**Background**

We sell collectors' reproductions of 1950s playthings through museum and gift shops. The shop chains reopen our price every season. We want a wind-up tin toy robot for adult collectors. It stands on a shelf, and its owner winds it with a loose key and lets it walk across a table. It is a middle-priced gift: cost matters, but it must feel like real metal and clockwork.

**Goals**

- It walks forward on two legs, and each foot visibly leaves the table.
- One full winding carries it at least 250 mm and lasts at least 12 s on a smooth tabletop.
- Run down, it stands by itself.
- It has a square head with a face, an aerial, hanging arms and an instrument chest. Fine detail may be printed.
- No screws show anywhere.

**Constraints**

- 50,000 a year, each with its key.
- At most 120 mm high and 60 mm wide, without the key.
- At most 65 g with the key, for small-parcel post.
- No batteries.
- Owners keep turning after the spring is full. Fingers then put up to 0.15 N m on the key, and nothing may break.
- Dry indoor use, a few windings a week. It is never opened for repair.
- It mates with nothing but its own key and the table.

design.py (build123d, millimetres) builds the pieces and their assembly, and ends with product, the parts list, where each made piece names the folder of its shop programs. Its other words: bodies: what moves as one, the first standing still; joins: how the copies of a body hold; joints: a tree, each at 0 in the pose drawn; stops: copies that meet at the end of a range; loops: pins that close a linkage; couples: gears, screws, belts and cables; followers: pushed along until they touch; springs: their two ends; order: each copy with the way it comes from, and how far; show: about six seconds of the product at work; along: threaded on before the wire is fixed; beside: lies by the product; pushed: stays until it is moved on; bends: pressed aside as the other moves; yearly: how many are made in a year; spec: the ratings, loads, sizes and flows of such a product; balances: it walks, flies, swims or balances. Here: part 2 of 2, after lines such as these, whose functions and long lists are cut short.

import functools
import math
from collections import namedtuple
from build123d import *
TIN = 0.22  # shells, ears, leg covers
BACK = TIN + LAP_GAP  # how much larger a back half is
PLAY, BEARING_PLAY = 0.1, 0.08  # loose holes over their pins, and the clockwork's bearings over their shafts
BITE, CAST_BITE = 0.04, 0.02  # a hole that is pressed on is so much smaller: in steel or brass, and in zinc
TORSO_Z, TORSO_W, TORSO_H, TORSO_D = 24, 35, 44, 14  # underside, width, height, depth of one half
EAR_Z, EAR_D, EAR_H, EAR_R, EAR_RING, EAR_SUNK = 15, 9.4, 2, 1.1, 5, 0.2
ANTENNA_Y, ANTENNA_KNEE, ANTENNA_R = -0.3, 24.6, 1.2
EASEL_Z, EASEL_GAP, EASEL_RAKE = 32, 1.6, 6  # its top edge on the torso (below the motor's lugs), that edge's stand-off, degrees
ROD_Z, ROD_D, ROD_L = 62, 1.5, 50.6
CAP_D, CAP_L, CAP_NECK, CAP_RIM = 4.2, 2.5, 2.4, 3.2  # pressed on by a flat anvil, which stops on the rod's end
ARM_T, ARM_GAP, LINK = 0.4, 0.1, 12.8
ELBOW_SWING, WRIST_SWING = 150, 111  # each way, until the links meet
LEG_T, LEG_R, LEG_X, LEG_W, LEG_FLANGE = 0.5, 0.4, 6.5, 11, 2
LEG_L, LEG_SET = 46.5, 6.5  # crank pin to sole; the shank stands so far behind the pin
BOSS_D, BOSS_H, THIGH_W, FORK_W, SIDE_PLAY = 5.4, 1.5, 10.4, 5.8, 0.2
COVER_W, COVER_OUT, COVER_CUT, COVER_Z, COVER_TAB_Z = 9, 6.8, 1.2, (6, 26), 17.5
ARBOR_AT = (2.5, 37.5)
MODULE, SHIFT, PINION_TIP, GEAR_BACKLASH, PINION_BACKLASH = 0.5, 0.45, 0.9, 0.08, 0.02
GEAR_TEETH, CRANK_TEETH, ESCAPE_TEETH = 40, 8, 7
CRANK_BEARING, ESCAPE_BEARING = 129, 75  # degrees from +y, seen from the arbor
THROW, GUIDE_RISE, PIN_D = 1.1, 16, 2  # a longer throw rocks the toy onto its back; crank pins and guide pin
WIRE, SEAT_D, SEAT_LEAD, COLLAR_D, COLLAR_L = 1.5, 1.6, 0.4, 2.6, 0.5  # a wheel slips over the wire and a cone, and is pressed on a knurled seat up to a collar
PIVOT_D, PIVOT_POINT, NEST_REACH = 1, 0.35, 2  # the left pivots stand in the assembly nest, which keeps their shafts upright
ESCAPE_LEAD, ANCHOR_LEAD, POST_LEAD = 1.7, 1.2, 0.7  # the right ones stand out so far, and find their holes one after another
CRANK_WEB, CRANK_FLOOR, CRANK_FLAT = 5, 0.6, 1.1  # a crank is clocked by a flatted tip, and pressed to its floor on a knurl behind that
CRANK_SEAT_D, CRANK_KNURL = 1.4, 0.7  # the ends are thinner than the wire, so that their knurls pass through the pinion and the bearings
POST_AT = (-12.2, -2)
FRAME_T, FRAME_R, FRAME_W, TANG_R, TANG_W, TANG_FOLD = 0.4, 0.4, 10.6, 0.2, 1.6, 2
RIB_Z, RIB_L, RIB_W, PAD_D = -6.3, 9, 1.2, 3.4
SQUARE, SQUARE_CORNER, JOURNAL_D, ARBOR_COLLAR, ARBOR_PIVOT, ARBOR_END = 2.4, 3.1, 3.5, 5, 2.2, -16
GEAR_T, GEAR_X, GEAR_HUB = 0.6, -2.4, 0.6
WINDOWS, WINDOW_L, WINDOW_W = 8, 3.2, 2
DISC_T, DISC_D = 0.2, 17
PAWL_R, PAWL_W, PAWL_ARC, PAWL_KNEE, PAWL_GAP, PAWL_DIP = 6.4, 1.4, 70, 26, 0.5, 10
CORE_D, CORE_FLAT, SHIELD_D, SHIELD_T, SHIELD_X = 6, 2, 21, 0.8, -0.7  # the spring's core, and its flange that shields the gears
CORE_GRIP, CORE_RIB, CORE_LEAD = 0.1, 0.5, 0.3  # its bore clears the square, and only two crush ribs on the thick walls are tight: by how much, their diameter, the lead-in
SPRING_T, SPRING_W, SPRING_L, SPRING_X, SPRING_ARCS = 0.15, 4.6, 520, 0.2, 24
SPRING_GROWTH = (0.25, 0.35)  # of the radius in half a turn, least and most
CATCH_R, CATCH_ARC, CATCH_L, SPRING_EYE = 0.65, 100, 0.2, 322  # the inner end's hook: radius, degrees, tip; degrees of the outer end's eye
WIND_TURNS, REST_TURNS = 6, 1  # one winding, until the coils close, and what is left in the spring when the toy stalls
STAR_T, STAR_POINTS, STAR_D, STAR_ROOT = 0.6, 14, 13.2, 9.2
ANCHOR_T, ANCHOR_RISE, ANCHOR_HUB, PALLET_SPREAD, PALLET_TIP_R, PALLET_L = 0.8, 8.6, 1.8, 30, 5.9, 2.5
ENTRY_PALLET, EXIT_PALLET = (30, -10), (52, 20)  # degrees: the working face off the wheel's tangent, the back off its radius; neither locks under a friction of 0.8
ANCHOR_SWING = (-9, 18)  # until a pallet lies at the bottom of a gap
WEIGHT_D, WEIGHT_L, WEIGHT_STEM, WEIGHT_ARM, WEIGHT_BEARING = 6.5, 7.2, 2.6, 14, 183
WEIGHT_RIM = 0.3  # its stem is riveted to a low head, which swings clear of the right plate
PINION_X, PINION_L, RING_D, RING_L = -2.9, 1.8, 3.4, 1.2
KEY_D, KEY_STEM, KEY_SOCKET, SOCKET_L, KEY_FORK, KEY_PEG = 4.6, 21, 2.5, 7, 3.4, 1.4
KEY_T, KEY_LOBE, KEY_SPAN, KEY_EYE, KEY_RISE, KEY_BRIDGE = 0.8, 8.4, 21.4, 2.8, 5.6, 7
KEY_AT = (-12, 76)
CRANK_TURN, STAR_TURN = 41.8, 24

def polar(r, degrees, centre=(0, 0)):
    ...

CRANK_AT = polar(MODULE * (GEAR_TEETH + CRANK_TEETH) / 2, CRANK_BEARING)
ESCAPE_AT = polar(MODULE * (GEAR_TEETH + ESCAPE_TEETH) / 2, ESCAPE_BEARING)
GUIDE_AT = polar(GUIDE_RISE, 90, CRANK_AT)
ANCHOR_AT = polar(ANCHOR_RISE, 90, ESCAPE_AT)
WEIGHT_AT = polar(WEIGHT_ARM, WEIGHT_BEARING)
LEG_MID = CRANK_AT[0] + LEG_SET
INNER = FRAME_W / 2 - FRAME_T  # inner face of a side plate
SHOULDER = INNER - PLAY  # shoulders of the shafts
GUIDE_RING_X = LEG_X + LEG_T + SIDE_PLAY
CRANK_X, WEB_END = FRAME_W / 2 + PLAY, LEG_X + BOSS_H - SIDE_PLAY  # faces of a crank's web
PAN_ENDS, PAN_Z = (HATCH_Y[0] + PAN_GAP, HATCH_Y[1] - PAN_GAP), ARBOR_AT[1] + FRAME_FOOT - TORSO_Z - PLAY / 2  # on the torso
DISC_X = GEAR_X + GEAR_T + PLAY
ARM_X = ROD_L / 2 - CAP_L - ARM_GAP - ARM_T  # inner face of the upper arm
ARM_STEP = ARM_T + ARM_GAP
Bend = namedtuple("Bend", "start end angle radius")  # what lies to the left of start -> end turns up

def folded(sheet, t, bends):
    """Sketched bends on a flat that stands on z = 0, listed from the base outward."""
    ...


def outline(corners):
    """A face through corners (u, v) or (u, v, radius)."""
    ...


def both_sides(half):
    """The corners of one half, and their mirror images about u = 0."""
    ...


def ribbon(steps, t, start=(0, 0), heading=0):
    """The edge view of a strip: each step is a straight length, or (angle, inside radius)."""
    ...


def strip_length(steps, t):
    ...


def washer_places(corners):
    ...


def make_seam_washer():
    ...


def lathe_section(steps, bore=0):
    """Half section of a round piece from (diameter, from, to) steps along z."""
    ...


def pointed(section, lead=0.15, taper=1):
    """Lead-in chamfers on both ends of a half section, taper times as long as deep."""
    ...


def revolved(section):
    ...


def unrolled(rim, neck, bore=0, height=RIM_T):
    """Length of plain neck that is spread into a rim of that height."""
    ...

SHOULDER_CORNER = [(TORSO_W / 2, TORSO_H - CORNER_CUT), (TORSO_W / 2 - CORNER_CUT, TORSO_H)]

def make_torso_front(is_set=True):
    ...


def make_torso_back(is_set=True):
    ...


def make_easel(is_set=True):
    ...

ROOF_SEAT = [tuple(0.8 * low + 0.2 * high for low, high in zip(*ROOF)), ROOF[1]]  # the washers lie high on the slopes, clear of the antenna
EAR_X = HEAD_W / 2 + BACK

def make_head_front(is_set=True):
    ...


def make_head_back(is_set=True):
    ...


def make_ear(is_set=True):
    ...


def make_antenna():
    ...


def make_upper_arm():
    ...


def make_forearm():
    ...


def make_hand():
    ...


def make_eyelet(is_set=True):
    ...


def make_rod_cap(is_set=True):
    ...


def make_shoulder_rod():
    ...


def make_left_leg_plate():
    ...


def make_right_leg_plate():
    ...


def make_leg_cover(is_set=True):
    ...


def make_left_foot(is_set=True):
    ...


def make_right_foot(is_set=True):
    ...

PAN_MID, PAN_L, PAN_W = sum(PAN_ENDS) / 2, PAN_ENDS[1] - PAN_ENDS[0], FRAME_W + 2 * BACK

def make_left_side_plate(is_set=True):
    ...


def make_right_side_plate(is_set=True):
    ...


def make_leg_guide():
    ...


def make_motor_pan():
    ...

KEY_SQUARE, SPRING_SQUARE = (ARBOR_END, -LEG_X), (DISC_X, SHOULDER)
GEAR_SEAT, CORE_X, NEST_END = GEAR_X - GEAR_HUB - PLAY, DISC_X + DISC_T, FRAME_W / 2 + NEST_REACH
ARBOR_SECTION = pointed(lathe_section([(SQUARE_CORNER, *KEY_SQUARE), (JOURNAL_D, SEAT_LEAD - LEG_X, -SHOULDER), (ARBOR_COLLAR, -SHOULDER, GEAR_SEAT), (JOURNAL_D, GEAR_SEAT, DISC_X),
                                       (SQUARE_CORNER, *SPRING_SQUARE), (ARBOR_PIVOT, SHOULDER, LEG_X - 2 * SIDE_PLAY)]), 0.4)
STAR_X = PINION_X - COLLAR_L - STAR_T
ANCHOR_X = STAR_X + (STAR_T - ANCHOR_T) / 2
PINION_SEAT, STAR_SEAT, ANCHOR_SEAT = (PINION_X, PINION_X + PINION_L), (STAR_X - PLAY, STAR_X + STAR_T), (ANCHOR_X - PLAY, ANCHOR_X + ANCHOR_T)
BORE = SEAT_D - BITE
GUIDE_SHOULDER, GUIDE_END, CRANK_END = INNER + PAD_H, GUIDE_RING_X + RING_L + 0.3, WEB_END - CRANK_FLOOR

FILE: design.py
GUIDE_PIN_SECTION = pointed(lathe_section([(WIRE, -GUIDE_END, -GUIDE_RING_X), (PIN_D, -GUIDE_RING_X, -GUIDE_SHOULDER), (COLLAR_D, -GUIDE_SHOULDER, GUIDE_SHOULDER),
                                           (PIN_D, GUIDE_SHOULDER, GUIDE_RING_X), (WIRE, GUIDE_RING_X, GUIDE_END)]), 0.3)
RING_SECTION = pointed(lathe_section([(RING_D, 0, RING_L)], WIRE - BITE))
CRANK_FLAT_X = CRANK_X + CRANK_KNURL
CRANKSHAFT_SECTION = pointed(lathe_section([(CRANK_SEAT_D, -CRANK_END, -CRANK_X), (WIRE, -CRANK_X, PINION_X - COLLAR_L), (COLLAR_D, PINION_X - COLLAR_L, PINION_X), (SEAT_D, *PINION_SEAT),
                                            (WIRE, PINION_SEAT[1] + SEAT_LEAD, CRANK_X), (CRANK_SEAT_D, CRANK_X, CRANK_END)]), 0.3)


def pivoted(lead, steps):
    """Half section of a shaft with a pointed pivot at each end; steps run from the right shoulder to the left one."""
    return pointed(lathe_section([(PIVOT_D, -FRAME_W / 2 - lead, -SHOULDER), *steps, (PIVOT_D, SHOULDER, NEST_END)]), PIVOT_POINT, 1.5)


ESCAPE_SECTION = pivoted(ESCAPE_LEAD, [(WIRE, -SHOULDER, STAR_SEAT[0] - SEAT_LEAD), (SEAT_D, *STAR_SEAT), (COLLAR_D, STAR_SEAT[1], PINION_X),
                                       (SEAT_D, *PINION_SEAT), (WIRE, PINION_SEAT[1] + SEAT_LEAD, SHOULDER)])
ANCHOR_COLLAR = (ANCHOR_SEAT[1], ANCHOR_SEAT[1] + COLLAR_L)
ANCHOR_SECTION = pivoted(ANCHOR_LEAD, [(WIRE, -SHOULDER, ANCHOR_SEAT[0] - SEAT_LEAD), (SEAT_D, *ANCHOR_SEAT), (COLLAR_D, *ANCHOR_COLLAR), (WIRE, ANCHOR_COLLAR[1], SHOULDER)])
POST_COLLAR = (SPRING_X - PLAY - COLLAR_L, SPRING_X - PLAY)  # it keeps the spring's eye against the left plate
POST_SECTION = pivoted(POST_LEAD, [(WIRE, -SHOULDER, POST_COLLAR[0]), (COLLAR_D, *POST_COLLAR), (WIRE, POST_COLLAR[1], SHOULDER)])


def make_winding_arbor():
    with BuildPart() as arbor:
        add(revolved(ARBOR_SECTION))
        for start, end in (KEY_SQUARE, SPRING_SQUARE):
            with BuildSketch(Plane.XY.offset(start)):
                Circle(ARBOR_COLLAR / 2)
                Rectangle(SQUARE, SQUARE, mode=Mode.SUBTRACT)
            extrude(amount=end - start, mode=Mode.SUBTRACT)
    return arbor.part


def make_escape_shaft():
    return revolved(ESCAPE_SECTION)


def make_anchor_shaft():
    return revolved(ANCHOR_SECTION)


def make_guide_pin():
    return revolved(GUIDE_PIN_SECTION)


def make_spring_post():
    return revolved(POST_SECTION)


def make_retaining_ring():
    return revolved(RING_SECTION)


def make_crankshaft():
    """Straight; the flats on its two ends face opposite ways, and so set the cranks half a turn apart."""
    with BuildPart() as shaft:
        add(revolved(CRANKSHAFT_SECTION))
        for s in (1, -1):
            with Locations((s * CRANK_FLAT, 0, s * (CRANK_FLAT_X + CRANK_END))):
                Box(CRANK_SEAT_D, WIRE, 2 * CRANK_END, mode=Mode.SUBTRACT)
    return shaft.part


def make_crank():
    """A web with a blind bore on the axis, flatted beyond the knurl, and the pin for the leg at +x; z = 0 is its inner face."""
    web, bore, up = WEB_END - CRANK_X, (CRANK_SEAT_D - CAST_BITE) / 2, (Align.CENTER, Align.CENTER, Align.MIN)
    with BuildPart() as crank:
        with Locations((THROW, 0)):
            Cone(CRANK_WEB / 2, CRANK_WEB / 2 - 0.05, web, align=up)
            Cylinder(PIN_D / 2, web + SIDE_PLAY + LEG_T + 1, align=up)
        chamfer(crank.edges().sort_by(Axis.Z)[-1], 0.3)
        Cylinder(bore, CRANK_KNURL + PLAY, align=up, mode=Mode.SUBTRACT)
        with BuildSketch():
            Circle(bore)
            split(bisect_by=Plane.YZ.offset(CRANK_FLAT - CRANK_SEAT_D / 2), keep=Keep.BOTTOM)
        extrude(amount=CRANK_END - CRANK_X, mode=Mode.SUBTRACT)
    return crank.part


def toothed(teeth, shift, addendum, backlash):
    """Involute teeth of 20 degrees, each flank one arc; a tooth points along +u."""
    pitch, pressure = MODULE * teeth / 2, math.radians(20)
    base, tip, root = pitch * math.cos(pressure), pitch + MODULE * (addendum + shift), pitch - MODULE * (1.3 - shift)
    involute = lambda a: math.tan(a) - a
    half = lambda r: math.degrees((math.pi / 2 + 2 * shift * math.tan(pressure) - backlash / MODULE) / teeth + involute(pressure) - involute(math.acos(min(base / r, 1))))
    low, step = max(base, root), 360 / teeth
    with BuildLine() as tooth:
        for s in (1, -1):
            ThreePointArc(*[polar(r, s * half(r)) for r in (low, low + 0.45 * (tip - low), tip)])
            if root < base:
                Line(polar(root, s * half(low)), polar(low, s * half(low)))
        Line(polar(tip, -half(tip)), polar(tip, half(tip)))
        Line(polar(root, half(low)), polar(root, step - half(low)))
    face = Face(Wire([edge.rotate(Axis.Z, k * step) for k in range(teeth) for edge in tooth.edges()]))
    return Sketch([face if face.normal_at().Z > 0 else -face])


def main_gear_flat():
    with BuildSketch() as flat:
        add(toothed(GEAR_TEETH, -SHIFT, 1, GEAR_BACKLASH))
        with PolarLocations(PAWL_R, WINDOWS):  # the pawls drop into these
            RectangleRounded(WINDOW_W, WINDOW_L, 0.25, mode=Mode.SUBTRACT)
    return flat.sketch


def make_main_gear():
    with BuildPart() as gear:
        extrude(main_gear_flat(), GEAR_T)
        with Locations((0, 0, -GEAR_HUB / 2)):  # drawn collar
            Cylinder((JOURNAL_D + BEARING_PLAY + GEAR_T) / 2, GEAR_HUB)
        Hole((JOURNAL_D + BEARING_PLAY) / 2)
    return gear.part


def pinion_profile(teeth):
    with BuildSketch() as profile:
        add(toothed(teeth, SHIFT, PINION_TIP, PINION_BACKLASH))
        fillet(profile.vertices().sort_by_distance((0, 0, 0))[:2 * teeth], MODULE / 4)
    return profile.sketch


def pinion(teeth):
    with BuildPart() as wheel:
        extrude(pinion_profile(teeth), PINION_L)
        Hole((SEAT_D - CAST_BITE) / 2)
    return wheel.part


def make_crank_pinion():
    return pinion(CRANK_TEETH)


def make_escape_pinion():
    return pinion(ESCAPE_TEETH)


def ratchet_pattern():
    """Two curved pawls lie along the main gear; their tips are bent into its windows, and point the way the spring turns the arbor."""
    inner, outer, gap = PAWL_R - PAWL_W / 2, PAWL_R + PAWL_W / 2, math.degrees(PAWL_GAP / PAWL_R)
    with BuildSketch() as lance:
        with BuildLine():
            for r, tip in ((inner - PAWL_GAP, -gap), (inner, 0), (outer, 0), (outer + PAWL_GAP, -gap)):
                CenterArc((0, 0), r, tip, PAWL_ARC - tip)
            for r0, r1, angle in ((inner - PAWL_GAP, outer + PAWL_GAP, -gap), (inner, outer, 0), (inner - PAWL_GAP, inner, PAWL_ARC), (outer, outer + PAWL_GAP, PAWL_ARC)):
                Line(polar(r0, angle), polar(r1, angle))
        make_face()
    with BuildSketch() as flat:
        Circle(DISC_D / 2)
        Rectangle(SQUARE + PLAY / 2, SQUARE + PLAY / 2, mode=Mode.SUBTRACT)
        with PolarLocations(0, 2):
            add(lance.sketch, mode=Mode.SUBTRACT)
    return flat.sketch, [Bend(polar(outer + PAWL_GAP / 2, a + PAWL_KNEE), polar(inner - PAWL_GAP / 2, a + PAWL_KNEE), -PAWL_DIP, 4 * DISC_T) for a in (0, 180)]


def make_ratchet_disc():
    flat, bends = ratchet_pattern()
    with BuildPart() as disc:
        extrude(flat, DISC_T)
        add(folded(disc.part, DISC_T, bends), mode=Mode.REPLACE)
    return disc.part


COIL_0 = (CORE_D + SPRING_T) / 2 + 0.02  # middle of the strip where it lies on the core
CATCH_AT = (COIL_0 - SPRING_T / 2 - CATCH_R, 0)  # centre of the spring's hook, and of the core's lip
SPRING_START = polar(-CATCH_L, CATCH_ARC - 90, polar(CATCH_R + SPRING_T / 2, CATCH_ARC, CATCH_AT))


def make_spring_core():
    """The spring closes on it and hooks over its lip; turned backward, the hook rides out along the flat. Its hub keeps the ratchet disc seated."""
    lip, rib_foot = CATCH_R - 0.02, CORE_X + CORE_LEAD
    rib = revolved([(0, rib_foot), (CORE_RIB / 4, rib_foot), (CORE_RIB / 2, rib_foot + CORE_LEAD), (CORE_RIB / 2, SHOULDER), (0, SHOULDER)])
    with BuildPart() as core:
        with BuildSketch(Plane.XY.offset(CORE_X)):
            Circle(CORE_D / 2)
        extrude(amount=SHIELD_X - CORE_X)
        with BuildSketch(Plane.XY.offset(SHIELD_X)):
            Circle(SHIELD_D / 2)
        extrude(amount=SHIELD_T)
        with BuildSketch(Plane.XY.offset(SHIELD_X + SHIELD_T)):
            with BuildLine():
                nose, flat_end = polar(lip, CATCH_ARC, CATCH_AT), (CORE_FLAT, math.sqrt(CORE_D**2 / 4 - CORE_FLAT**2))
                root = (CORE_FLAT, nose[1] - (nose[0] - CORE_FLAT) * math.tan(math.radians(CATCH_ARC - 90)))
                ThreePointArc((CORE_D / 2, 0), (-CORE_D / 2, 0), flat_end)
                Polyline(flat_end, root, nose)
                CenterArc(CATCH_AT, lip, 0, CATCH_ARC)
            make_face()
        extrude(amount=SHOULDER - SHIELD_X - SHIELD_T)
        with BuildSketch(Plane.XY.offset(CORE_X)):
            Rectangle(SQUARE + PLAY / 2, SQUARE + PLAY / 2)
            Circle((SQUARE_CORNER + PLAY / 2) / 2, mode=Mode.INTERSECT)
        extrude(amount=SHOULDER - CORE_X, mode=Mode.SUBTRACT)
        chamfer(core.faces().sort_by(Axis.Z)[0].inner_wires()[0].edges(), CORE_LEAD)
        with GridLocations(0, SQUARE - CORE_GRIP + CORE_RIB, 1, 2):
            add(rib)
    return core.part


def mainspring_steps():
    """A hook, half a turn on the core, half turns that grow so that all coils close together, and a tail with a closed eye round the post; radii are inside."""
    half, radius, at, centre, length = SPRING_T / 2, COIL_0, 0, (0, 0), 0
    steps = [CATCH_L, (-CATCH_ARC, CATCH_R)]
    for _ in range(SPRING_ARCS):
        steps.append((-180, radius - half))
        length, at = length + math.pi * radius, at - 180
        closed = math.sqrt(COIL_0**2 + (length + math.pi * radius / 2) * SPRING_T / math.pi)
        grown = radius + min(max(1 / (1 / closed - math.tau * WIND_TURNS / SPRING_L) - radius, SPRING_GROWTH[0]), SPRING_GROWTH[1])
        radius, centre = grown, polar(radius - grown, at, centre)
    to_post, eye = Vector(POST_AT) - Vector(centre), WIRE / 2 + 0.03
    leave = math.degrees(math.atan2(to_post.Y, to_post.X) + math.acos((radius - eye - half) / to_post.length))
    return steps + [(-((at - leave) % 360), radius - half), math.sqrt(to_post.length**2 - (radius - eye - half) ** 2), *[(-SPRING_EYE / 2, eye)] * 2]


def make_mainspring():
    with BuildPart() as spring:
        extrude(ribbon(mainspring_steps(), SPRING_T, SPRING_START, CATCH_ARC - 90), SPRING_W, dir=(0, 0, 1))
    return spring.part


def escape_wheel_flat():
    step = 360 / STAR_POINTS
    with BuildSketch() as flat:
        add(outline([corner for k in range(STAR_POINTS) for corner in ((*polar(STAR_D / 2, k * step), 0.2), (*polar(STAR_ROOT / 2, (k + 0.5) * step), 0.2))]))
        Circle(BORE / 2, mode=Mode.SUBTRACT)
    return flat.sketch


def make_escape_wheel():
    with BuildPart() as wheel:
        extrude(escape_wheel_flat(), STAR_T)
    return wheel.part


def pallet(bearing, slope, back):
    """The root of its working face, its tip, and the root of its back."""
    tip = polar(PALLET_TIP_R, bearing, (0, -ANCHOR_RISE))
    return [(*polar(PALLET_L, bearing - 90 + slope, tip), 0.4), (*tip, 0.2), (*polar(PALLET_L, bearing + back, tip), 0.4)]


def anchor_flat():
    """Two pallets, each sloped to its own way of travel, and an arm for the weight. The teeth pass them from +u to -u."""
    entry, leaving = pallet(90 - PALLET_SPREAD, *ENTRY_PALLET), pallet(90 + PALLET_SPREAD, *EXIT_PALLET)
    arm = [polar(ANCHOR_HUB, WEIGHT_BEARING + a, WEIGHT_AT) for a in (90, -90)]
    with BuildSketch() as flat:
        add(outline([*entry, (0, -ANCHOR_HUB, 4), *leaving, *arm, (entry[2][0], ANCHOR_HUB, 3), (entry[0][0] + 0.8, -1, 2)]))
        Circle(BORE / 2, mode=Mode.SUBTRACT)
        with Locations(WEIGHT_AT):
            Circle(WEIGHT_STEM)
            Circle(WEIGHT_STEM / 2 + PLAY / 2, mode=Mode.SUBTRACT)
    return flat.sketch


def make_anchor():
    with BuildPart() as anchor:
        extrude(anchor_flat(), ANCHOR_T)
    return anchor.part


def weight_section(is_set=True):
    head = 1.5 * WEIGHT_STEM
    tail = [(head, -ANCHOR_T - WEIGHT_RIM, -ANCHOR_T), (WEIGHT_STEM, -ANCHOR_T, 0)] if is_set else [(WEIGHT_STEM, -ANCHOR_T - unrolled(head, WEIGHT_STEM, height=WEIGHT_RIM), 0)]
    return pointed(lathe_section([*tail, (WEIGHT_D, 0, WEIGHT_L)]), 0.25)


def make_anchor_weight(is_set=True):
    return revolved(weight_section(is_set))


KEY_SECTION = pointed(lathe_section([(KEY_D, 0, KEY_STEM)]), 0.3)


def make_key_stem(is_set=True):
    """A socket for the arbor's square, and a fork that is staked into the wings."""
    with BuildPart() as stem:
        add(revolved(KEY_SECTION))
        with BuildSketch():
            Rectangle(KEY_SOCKET, KEY_SOCKET)
        extrude(amount=SOCKET_L, mode=Mode.SUBTRACT)
        with Locations((0, 0, KEY_STEM)):
            Box(2 * KEY_D, KEY_T, 2 * KEY_FORK, mode=Mode.SUBTRACT)
        if is_set:
            for s in (1, -1):
                with Locations((0, s * 3 * KEY_T / 8, KEY_STEM - KEY_FORK / 2)):
                    Cylinder(KEY_PEG / 2, KEY_T / 4, rotation=(90, 0, 0))
    return stem.part


def key_wings_flat():
    """Two pierced lobes on a bridge; v runs along the stem, from the bottom of its fork."""
    lobes = [(s * (KEY_SPAN - KEY_LOBE) / 2, KEY_RISE) for s in (1, -1)]
    with BuildSketch() as flat:
        add(outline(both_sides([(KEY_D / 2, 0), (KEY_D / 2 + 0.6, 0.9, 1), polar(KEY_LOBE / 2, -83, lobes[0]), (lobes[0][0], KEY_BRIDGE)])))
        with Locations(*lobes):
            Circle(KEY_LOBE / 2)
            Circle(KEY_EYE / 2, mode=Mode.SUBTRACT)
        with Locations((0, KEY_FORK / 2)):
            Circle(KEY_PEG / 2, mode=Mode.SUBTRACT)
    return flat.sketch


def make_key_wings():
    with BuildPart() as wings:
        extrude(key_wings_flat(), KEY_T)
    return wings.part


# ======================================================================== places
def pin_at(side):
    return polar(-side * THROW, 90 + CRANK_TURN, CRANK_AT)


def leg_in_motor(side):
    y, z = pin_at(side)
    return Pos(0, y, z) * Rot(math.degrees(math.atan2(y - GUIDE_AT[0], GUIDE_AT[1] - z)), 0, 0)


def sideways(x, at=(0, 0), turn=0, side=1):
    """Lays a piece's z along the robot's x (outward on that side), at (y, z)."""
    return Plane((side * x, *at), x_dir=(0, side, 0), z_dir=(side, 0, 0)).location * Rot(0, 0, turn)


def meshed(bearing, teeth):
    """The turn of a pinion that meshes with the main gear at that bearing."""
    return bearing + 180 + 180 / teeth + (bearing - GEAR_TURN) * GEAR_TEETH / teeth


GEAR_TURN = math.degrees(WINDOW_L / 2 / (PAWL_R + PAWL_W / 2)) - 1  # the end of a window lies against each pawl
MOTOR = Pos(0, LEG_MID + ARBOR_AT[0], LEG_L + TIN) * Pos(0, -LEG_SET, 0) * leg_in_motor(1).inverse()
BODY = MOTOR * Pos(0, -ARBOR_AT[0], -ARBOR_AT[1])
TORSO, HEAD = BODY * Pos(0, 0, TORSO_Z), BODY * Pos(0, 0, TORSO_Z + TORSO_H)
WASHERS = [body * place for body, seat in ((HEAD, ROOF_SEAT), (TORSO, SHOULDER_CORNER)) for place in washer_places(seat)]
LEG = {side: MOTOR * leg_in_motor(side) for side in (1, -1)}
ARMS = Pos((BODY * Pos(0, 0, ROD_Z)).position)
ANCHOR = MOTOR * sideways(ANCHOR_X, ANCHOR_AT)
KEY_ROLL = math.degrees(math.asin((KEY_D - KEY_T) / KEY_SPAN))
KEY = Pos(*KEY_AT, KEY_D / 2) * Rot(90 + KEY_ROLL, 0, 0) * Rot(0, -90, 0) * Pos(0, 0, -KEY_STEM)
SIDES = (1, -1)  # copy 1 is on the robot's left

if __name__ == "__main__":
    ear, cover, guide, ring, washer, crank = make_ear(), make_leg_cover(), make_leg_guide(), make_retaining_ring(), make_seam_washer(), make_crank()
    cap, upper_arm, forearm, hand, eyelet = make_rod_cap(), make_upper_arm(), make_forearm(), make_hand(), make_eyelet()
    assembly = Compound(children=[
        TORSO * make_torso_front(),  # Torso front-1
        TORSO * make_torso_back(),  # Torso back-1
        TORSO * Pos(0, TORSO_D + BACK + EASEL_GAP, EASEL_Z) * Rot(90 + EASEL_RAKE, 0, 0) * make_easel(),  # Easel-1
        HEAD * make_head_front(),  # Head front-1
        HEAD * make_head_back(),  # Head back-1
        *[place * washer for place in WASHERS],  # Seam washer
        *[HEAD * Pos(s * EAR_X, 0, EAR_Z) * Rot(0, s * 90, 0) * ear for s in SIDES],  # Ear
        HEAD * Pos(0, ANTENNA_Y, 0) * make_antenna(),  # Antenna-1
        ARMS * sideways(0) * make_shoulder_rod(),  # Shoulder rod-1
        *[ARMS * sideways(ROD_L / 2 - CAP_L, side=s) * cap for s in SIDES],  # Rod cap
        *[ARMS * sideways(ARM_X, side=s) * upper_arm for s in SIDES],  # Upper arm
        *[ARMS * sideways(ARM_X + ARM_STEP, (0, -LINK), side=s) * forearm for s in SIDES],  # Forearm
        *[ARMS * sideways(ARM_X + 2 * ARM_STEP, (0, -2 * LINK), side=s) * hand for s in SIDES],  # Hand
        *[ARMS * sideways(ARM_X + k * ARM_STEP + ARM_T, (0, -k * LINK), side=s) * eyelet for k in (1, 2) for s in SIDES],  # Eyelet
        LEG[1] * sideways(LEG_X) * make_left_leg_plate(),  # Left leg plate-1
        LEG[-1] * sideways(LEG_X, side=-1) * make_right_leg_plate(),  # Right leg plate-1
        *[LEG[s] * sideways(LEG_X + COVER_OUT - TIN, (LEG_SET, -LEG_L), side=s) * cover for s in SIDES],  # Leg cover
        LEG[1] * Pos(LEG_X, LEG_SET, LEG_T - LEG_L) * make_left_foot(),  # Left foot-1
        LEG[-1] * Pos(-LEG_X, LEG_SET, LEG_T - LEG_L) * make_right_foot(),  # Right foot-1
        MOTOR * sideways(-FRAME_W / 2) * make_right_side_plate(),  # Right side plate-1
        MOTOR * sideways(INNER) * make_left_side_plate(),  # Left side plate-1
        TORSO * Pos(0, PAN_MID, PAN_Z) * make_motor_pan(),  # Motor pan-1
        *[MOTOR * sideways(GUIDE_RING_X, (LEG_MID, RIB_Z), side=s) * guide for s in SIDES],  # Leg guide
        MOTOR * sideways(0, GUIDE_AT) * make_guide_pin(),  # Guide pin-1
        MOTOR * sideways(0, POST_AT) * make_spring_post(),  # Spring post-1
        MOTOR * sideways(0) * make_winding_arbor(),  # Winding arbor-1
        MOTOR * sideways(GEAR_X, turn=GEAR_TURN) * make_main_gear(),  # Main gear-1
        MOTOR * sideways(DISC_X) * make_ratchet_disc(),  # Ratchet disc-1
        MOTOR * sideways(0) * make_spring_core(),  # Spring core-1
        MOTOR * sideways(SPRING_X) * make_mainspring(),  # Mainspring-1
        MOTOR * sideways(0, CRANK_AT, CRANK_TURN - 90) * make_crankshaft(),  # Crankshaft-1
        *[MOTOR * sideways(CRANK_X, CRANK_AT, s * CRANK_TURN - 90 * s, s) * crank for s in SIDES],  # Crank
        MOTOR * sideways(PINION_X, CRANK_AT, meshed(CRANK_BEARING, CRANK_TEETH)) * make_crank_pinion(),  # Crank pinion-1
        MOTOR * sideways(0, ESCAPE_AT) * make_escape_shaft(),  # Escape shaft-1
        MOTOR * sideways(STAR_X, ESCAPE_AT, STAR_TURN) * make_escape_wheel(),  # Escape wheel-1
        MOTOR * sideways(PINION_X, ESCAPE_AT, meshed(ESCAPE_BEARING, ESCAPE_TEETH)) * make_escape_pinion(),  # Escape pinion-1
        MOTOR * sideways(0, ANCHOR_AT) * make_anchor_shaft(),  # Anchor shaft-1
        ANCHOR * make_anchor(),  # Anchor-1
        ANCHOR * Pos(*WEIGHT_AT, ANCHOR_T) * make_anchor_weight(),  # Anchor weight-1
        *[MOTOR * sideways(GUIDE_RING_X, GUIDE_AT, side=s) * ring for s in SIDES],  # Retaining ring
        KEY * make_key_stem(),  # Key stem-1
        KEY * Pos(0, KEY_T / 2, KEY_STEM - KEY_FORK) * Rot(90, 0, 0) * make_key_wings(),  # Key wings-1
    ])


def spot(place, x=0, y=0, z=0):
    return [round(v, 4) for v in (place * Pos(x, y, z)).position]


def copies(name, count):
    return [f"{name}-{k + 1}" for k in range(count)]


def made(name, material, finish, **more):
    return {name: {"folder": name.lower().replace(" ", "_"), "material": material, "finish": finish, **more}}


def hinge(name, on, moves, at, **more):
    return {"name": name, "type": "hinge", "on": on, "moves": moves, "at": at, "axis": [1, 0, 0], **more}


def put(names, way, travel):
    return {"put": [names] if isinstance(names, str) else names, "from": way, "travel": travel}


def dangle(way):
    """How the arms swing with a step."""
    return {f"{hand} {joint}": s * way * angle for s, hand, *_ in HANDS for joint, angle in (("shoulder", 12), ("elbow", 10), ("wrist", 14))}


def way(place, x, y, z):
    return [round(v, 5) for v in (place * Pos(x, y, z)).position - place.position]


STEEL_MODULUS = 206000
SPRING_TORQUE = math.floor(STEEL_MODULUS * SPRING_W * SPRING_T**3 / 12 / strip_length(mainspring_steps(), SPRING_T) * math.tau * (WIND_TURNS + REST_TURNS))  # N mm, fully wound
GRAMS = 55
LIFT_TORQUE = round(GRAMS * 0.00981 * THROW, 2)  # N mm at the crank, to lift the body
STEP = 180 * CRANK_TEETH / GEAR_TEETH  # the main gear's turn for one step
SHEET, HEADED, BRASS = "steel DC01", "cold-heading steel C10C", "brass C260"
GREY, RED, BLUE, YELLOW, ZINC = "#7d989e paint", "#d2262b paint", "#1d3563 paint", "#c4b552 zinc", "zinc steel"
LEFT, RIGHT = [1, 0, 0], [-1, 0, 0]
HANDS = ((1, "left", 1, LEFT), (-1, "right", 2, RIGHT))  # side, its name, its copies' number, the way out

product = {
    "name": "Key-wound walking tin robot",
    "yearly": 50000,
    "pieces": {
        **made("Torso front", SHEET, GREY, set=True), **made("Torso back", SHEET, GREY, set=True), **made("Easel", SHEET, GREY, set=True),
        **made("Head front", SHEET, GREY, set=True), **made("Head back", SHEET, GREY, set=True), **made("Ear", SHEET, RED, set=True),
        **made("Seam washer", SHEET, ZINC), **made("Antenna", "spring steel", "blackened steel", flexible=True),
        **made("Shoulder rod", HEADED, ZINC), **made("Rod cap", BRASS, "brass", set=True), **made("Eyelet", BRASS, "brass", set=True),
        **made("Upper arm", SHEET, BLUE), **made("Forearm", SHEET, BLUE), **made("Hand", SHEET, BLUE),
        **made("Left leg plate", SHEET, YELLOW), **made("Right leg plate", SHEET, YELLOW), **made("Leg cover", SHEET, GREY, set=True),
        **made("Left foot", SHEET, RED, set=True), **made("Right foot", SHEET, RED, set=True),
        **made("Right side plate", SHEET, ZINC, set=True), **made("Left side plate", SHEET, ZINC, set=True),
        **made("Motor pan", SHEET, RED), **made("Leg guide", SHEET, ZINC),
        **made("Guide pin", HEADED, ZINC), **made("Spring post", HEADED, ZINC), **made("Winding arbor", HEADED, ZINC),
        **made("Main gear", SHEET, ZINC), **made("Ratchet disc", "spring steel", "blackened steel", flexible=True),
        **made("Spring core", "acetal (POM)", "white plastic"), **made("Mainspring", "spring steel", "blackened steel", flexible=True),
        **made("Crankshaft", HEADED, ZINC), **made("Crank", "zinc", "zinc"), **made("Crank pinion", "zinc", "zinc"),
        **made("Escape shaft", HEADED, ZINC), **made("Escape wheel", SHEET, ZINC), **made("Escape pinion", "zinc", "zinc"),
        **made("Anchor shaft", HEADED, ZINC), **made("Anchor", SHEET, ZINC), **made("Anchor weight", HEADED, ZINC, set=True),
        **made("Retaining ring", BRASS, "brass"), **made("Key stem", HEADED, YELLOW, set=True), **made("Key wings", SHEET, YELLOW),
    },
    "bodies": {
        "frame": ["Right side plate-1"],
        "main gear": ["Main gear-1"],
        "arbor": ["Winding arbor-1", "Ratchet disc-1", "Spring core-1"],
        "crank": ["Crankshaft-1", "Crank pinion-1", *copies("Crank", 2)],
        "escape wheel": ["Escape shaft-1", "Escape wheel-1", "Escape pinion-1"],
        "anchor": ["Anchor shaft-1", "Anchor-1", "Anchor weight-1"],
        **{f"{hand} leg": [f"{hand.title()} leg plate-1", f"Leg cover-{n}", f"{hand.title()} foot-1"] for _, hand, n, _ in HANDS},
        **{f"{hand} upper arm": [f"Upper arm-{n}"] for _, hand, n, _ in HANDS},
        **{f"{hand} forearm": [f"Forearm-{n}", f"Eyelet-{n}"] for _, hand, n, _ in HANDS},
        **{f"{hand} hand": [f"Hand-{n}", f"Eyelet-{n + 2}"] for _, hand, n, _ in HANDS},
    },

    "joins": [
        *[[a, b, "stake"] for a, b in (  # most of these are folded tabs and tangs, or rolled rims
            ("Easel-1", "Torso back-1"), ("Head front-1", "Torso front-1"), ("Torso front-1", "Motor pan-1"), ("Torso back-1", "Motor pan-1"),
            *[(f"{shell} {half}-1", washer) for shell, washer in zip(("Head", "Head", "Torso", "Torso"), copies("Seam washer", 4)) for half in ("front", "back")],
            *[(ear, half) for ear in copies("Ear", 2) for half in ("Head front-1", "Head back-1")],
            ("Left side plate-1", "Right side plate-1"), ("Anchor weight-1", "Anchor-1"), ("Key stem-1", "Key wings-1"),
            *[pair for _, hand, n, _ in HANDS for pair in (
                (f"{hand.title()} side plate-1", "Torso back-1"), (f"{hand.title()} side plate-1", f"Leg guide-{n}"),
                (f"Leg cover-{n}", f"{hand.title()} leg plate-1"), (f"{hand.title()} foot-1", f"{hand.title()} leg plate-1"),
                (f"Eyelet-{n}", f"Forearm-{n}"), (f"Eyelet-{n + 2}", f"Hand-{n}"))])],
        *[[a, b, "press"] for a, b in (  # on knurls, but for the core on the arbor's square
            ("Crank pinion-1", "Crankshaft-1"), ("Escape wheel-1", "Escape shaft-1"), ("Escape pinion-1", "Escape shaft-1"), ("Anchor-1", "Anchor shaft-1"),
            *[(cap, "Shoulder rod-1") for cap in copies("Rod cap", 2)],
            ("Shoulder rod-1", "Right side plate-1"), ("Spring core-1", "Winding arbor-1"),
            *[(crank, "Crankshaft-1") for crank in copies("Crank", 2)], *[(ring, "Guide pin-1") for ring in copies("Retaining ring", 2)])],
        ["Antenna-1", "Head front-1", "snap"],  # its hooks spring into two holes, and the ears cover them
    ],
    "joints": [
        hinge("main gear", "frame", "main gear", spot(MOTOR), lifted=True),
        hinge("winding", "main gear", "arbor", spot(MOTOR)),  # the ratchet lets it turn clockwise only, and the spring some six turns
        hinge("crank", "frame", "crank", spot(MOTOR, 0, *CRANK_AT)),
        hinge("escape wheel", "frame", "escape wheel", spot(MOTOR, 0, *ESCAPE_AT)),
        hinge("anchor", "frame", "anchor", spot(MOTOR, 0, *ANCHOR_AT), range=list(ANCHOR_SWING)),
        *[hinge(f"{hand} leg", "crank", f"{hand} leg", spot(LEG[s], s * (LEG_X + BOSS_H + LEG_T / 2))) for s, hand, *_ in HANDS],
        *[hinge(f"{hand} {joint}", on if k == 0 else f"{hand} {on}", f"{hand} {moves}", spot(ARMS, s * (ARM_X + k * ARM_STEP), 0, -k * LINK), **({"range": [-swing, swing]} if swing else {}))
          for s, hand, *_ in HANDS for k, (joint, on, moves, swing) in enumerate((  # the arms dangle, and fall back plumb
              ("shoulder", "frame", "upper arm", None), ("elbow", "upper arm", "forearm", ELBOW_SWING), ("wrist", "forearm", "hand", WRIST_SWING)))],
    ],
    "stops": [{"joint": f"{hand} {joint}", "at": end * swing, "between": pair} for _, hand, n, _ in HANDS for end in (1, -1) for joint, swing, pair in (
        ("elbow", ELBOW_SWING, [f"Eyelet-{n + 2}", f"Upper arm-{n}"]), ("wrist", WRIST_SWING, [f"Hand-{n}", f"Forearm-{n}"]))],
    "loops": [{"between": [f"{hand} leg", "frame"], "type": "slot", "at": spot(MOTOR, s * LEG_X, *GUIDE_AT), "axis": LEFT, "along": way(LEG[s], 0, 0, 1)} for s, hand, *_ in HANDS],
    "couples": [
        {"follows": "crank", "drive": "main gear", "ratio": -GEAR_TEETH / CRANK_TEETH, "between": ["Crank pinion-1", "Main gear-1"]},
        {"follows": "escape wheel", "drive": "main gear", "ratio": -GEAR_TEETH / ESCAPE_TEETH, "between": ["Escape pinion-1", "Main gear-1"]},
    ],
    "followers": [{"joint": "anchor", "between": ["Anchor-1", "Escape wheel-1"], "pushed": True}],
    "bends": [["Ratchet disc-1", "Main gear-1"]],
    # It has no motor, controller or cable: the mainspring drives the main gear, and the anchor sets the pace.
    "springs": [{"copy": "Mainspring-1", "from": ["frame", spot(MOTOR, SPRING_X + SPRING_W / 2, *POST_AT)], "to": ["arbor", spot(MOTOR, SPRING_X + SPRING_W / 2, *SPRING_START)]}],
    "balances": True,  # it walks; at rest it stands by itself
    "beside": ["Key stem-1", "Key wings-1"],
    "order": [
        {"group": "escape wheel", "steps": [{"put": ["Escape shaft-1"]}, put("Escape wheel-1", RIGHT, 6), put("Escape pinion-1", LEFT, 12)]},
        {"group": "anchor", "steps": [{"put": ["Anchor-1"]}, put("Anchor weight-1", LEFT, 5), put("Anchor shaft-1", LEFT, 6)]},
        {"group": "arbor", "steps": [{"put": ["Winding arbor-1"]}, put("Main gear-1", LEFT, 11), put("Ratchet disc-1", LEFT, 10), put("Spring core-1", LEFT, 9)]},
        {"group": "crank", "steps": [{"put": ["Crankshaft-1"]}, put("Crank pinion-1", LEFT, 12)]},
        *[{"group": f"{hand} leg", "steps": [
            {"put": [f"{hand.title()} leg plate-1"]}, put(f"Leg cover-{n}", out, 10),
            {"put": [f"{hand.title()} foot-1"], "path": [way(LEG[s], 0, 0, 3), [s * 20, 0, 0]]}]} for s, hand, n, out in HANDS],
        {"group": "head", "steps": [
            {"put": ["Head front-1"]}, put("Head back-1", way(BODY, 0, 1, 0), 12), *[put(f"Seam washer-{k + 1}", way(WASHERS[k], 0, 0, 1), 5) for k in (0, 1)],
            put("Antenna-1", way(BODY, 0, 0, 1), 15), put("Ear-1", LEFT, 6), put("Ear-2", RIGHT, 6)]},
        {"group": "front", "steps": [{"put": ["Torso front-1"]}, put("@head", way(BODY, 0, 0, 1), 6)]},
        {"group": "back", "steps": [{"put": ["Torso back-1"]}, put("Easel-1", way(BODY, 0, 1, 0), 6)]},
        *[{"group": f"{hand} arm", "steps": [
            {"put": [f"Upper arm-{n}"]}, put(f"Rod cap-{n}", out, 5), put(f"Forearm-{n}", out, 5), put(f"Eyelet-{n}", out, 5), put(f"Hand-{n}", out, 5), put(f"Eyelet-{n + 2}", out, 5)]}
          for _, hand, n, out in HANDS],
        {"group": "key", "steps": [{"put": ["Key stem-1"]}, put("Key wings-1", way(KEY, 0, 0, 1), 6)]},
        {"put": ["Left side plate-1"]},  # it lies in a nest whose bushes take the shafts' left ends
        put("Mainspring-1", RIGHT, 16), put("Spring post-1", RIGHT, 18), put("@arbor", RIGHT, 18),  # the spring is pushed out of its keeper ring, in between the guards
        put("@crank", RIGHT, 18), put("@escape wheel", RIGHT, 18), put("@anchor", RIGHT, 18), put("Guide pin-1", RIGHT, 18),
        put("Right side plate-1", RIGHT, 14), put("Shoulder rod-1", RIGHT, 42),
        *[put(f"Crank-{n}", out, 4) for _, _, n, out in HANDS],  # pressed against each other, between two nests that hold their pins opposed
        *[step for _, hand, n, out in HANDS for step in (
            put(f"@{hand} leg", out, 16), put(f"Retaining ring-{n}", out, 5), put(f"Leg guide-{n}", out, 8))],
        put("@back", way(BODY, 0, 1, 0), 32), put("@front", way(BODY, 0, -1, 0), 32),
        *[put(f"Seam washer-{k + 1}", way(WASHERS[k], 0, 0, 1), 5) for k in (2, 3)], put("Motor pan-1", way(BODY, 0, 0, -1), 6),
        put("@left arm", LEFT, 6), put("@right arm", RIGHT, 6),
        put("@key", [0, 0, 1], 10),
    ],
    "show": [
        {"move": {"winding": 360}, "seconds": 1.5},
        *[{"move": {"main gear": -(k + 1) * STEP, **dangle((-1) ** k * (k < 9))}, "seconds": 0.45, "steady": True} for k in range(10)],
    ],
    "spec": {
        "grams": GRAMS,
        "size": [51, None, 102],
        "loads": [{"joint": "winding", "newton_metres": 0.15}],  # fingers on the key, as the coils close; there is no overwind clutch
        "work": [{"drive": "main gear", "by": "spring", "out": "crank", "travel": 360 * GEAR_TEETH / CRANK_TEETH, "newtons": LIFT_TORQUE, "rated": SPRING_TORQUE}],
    },
}
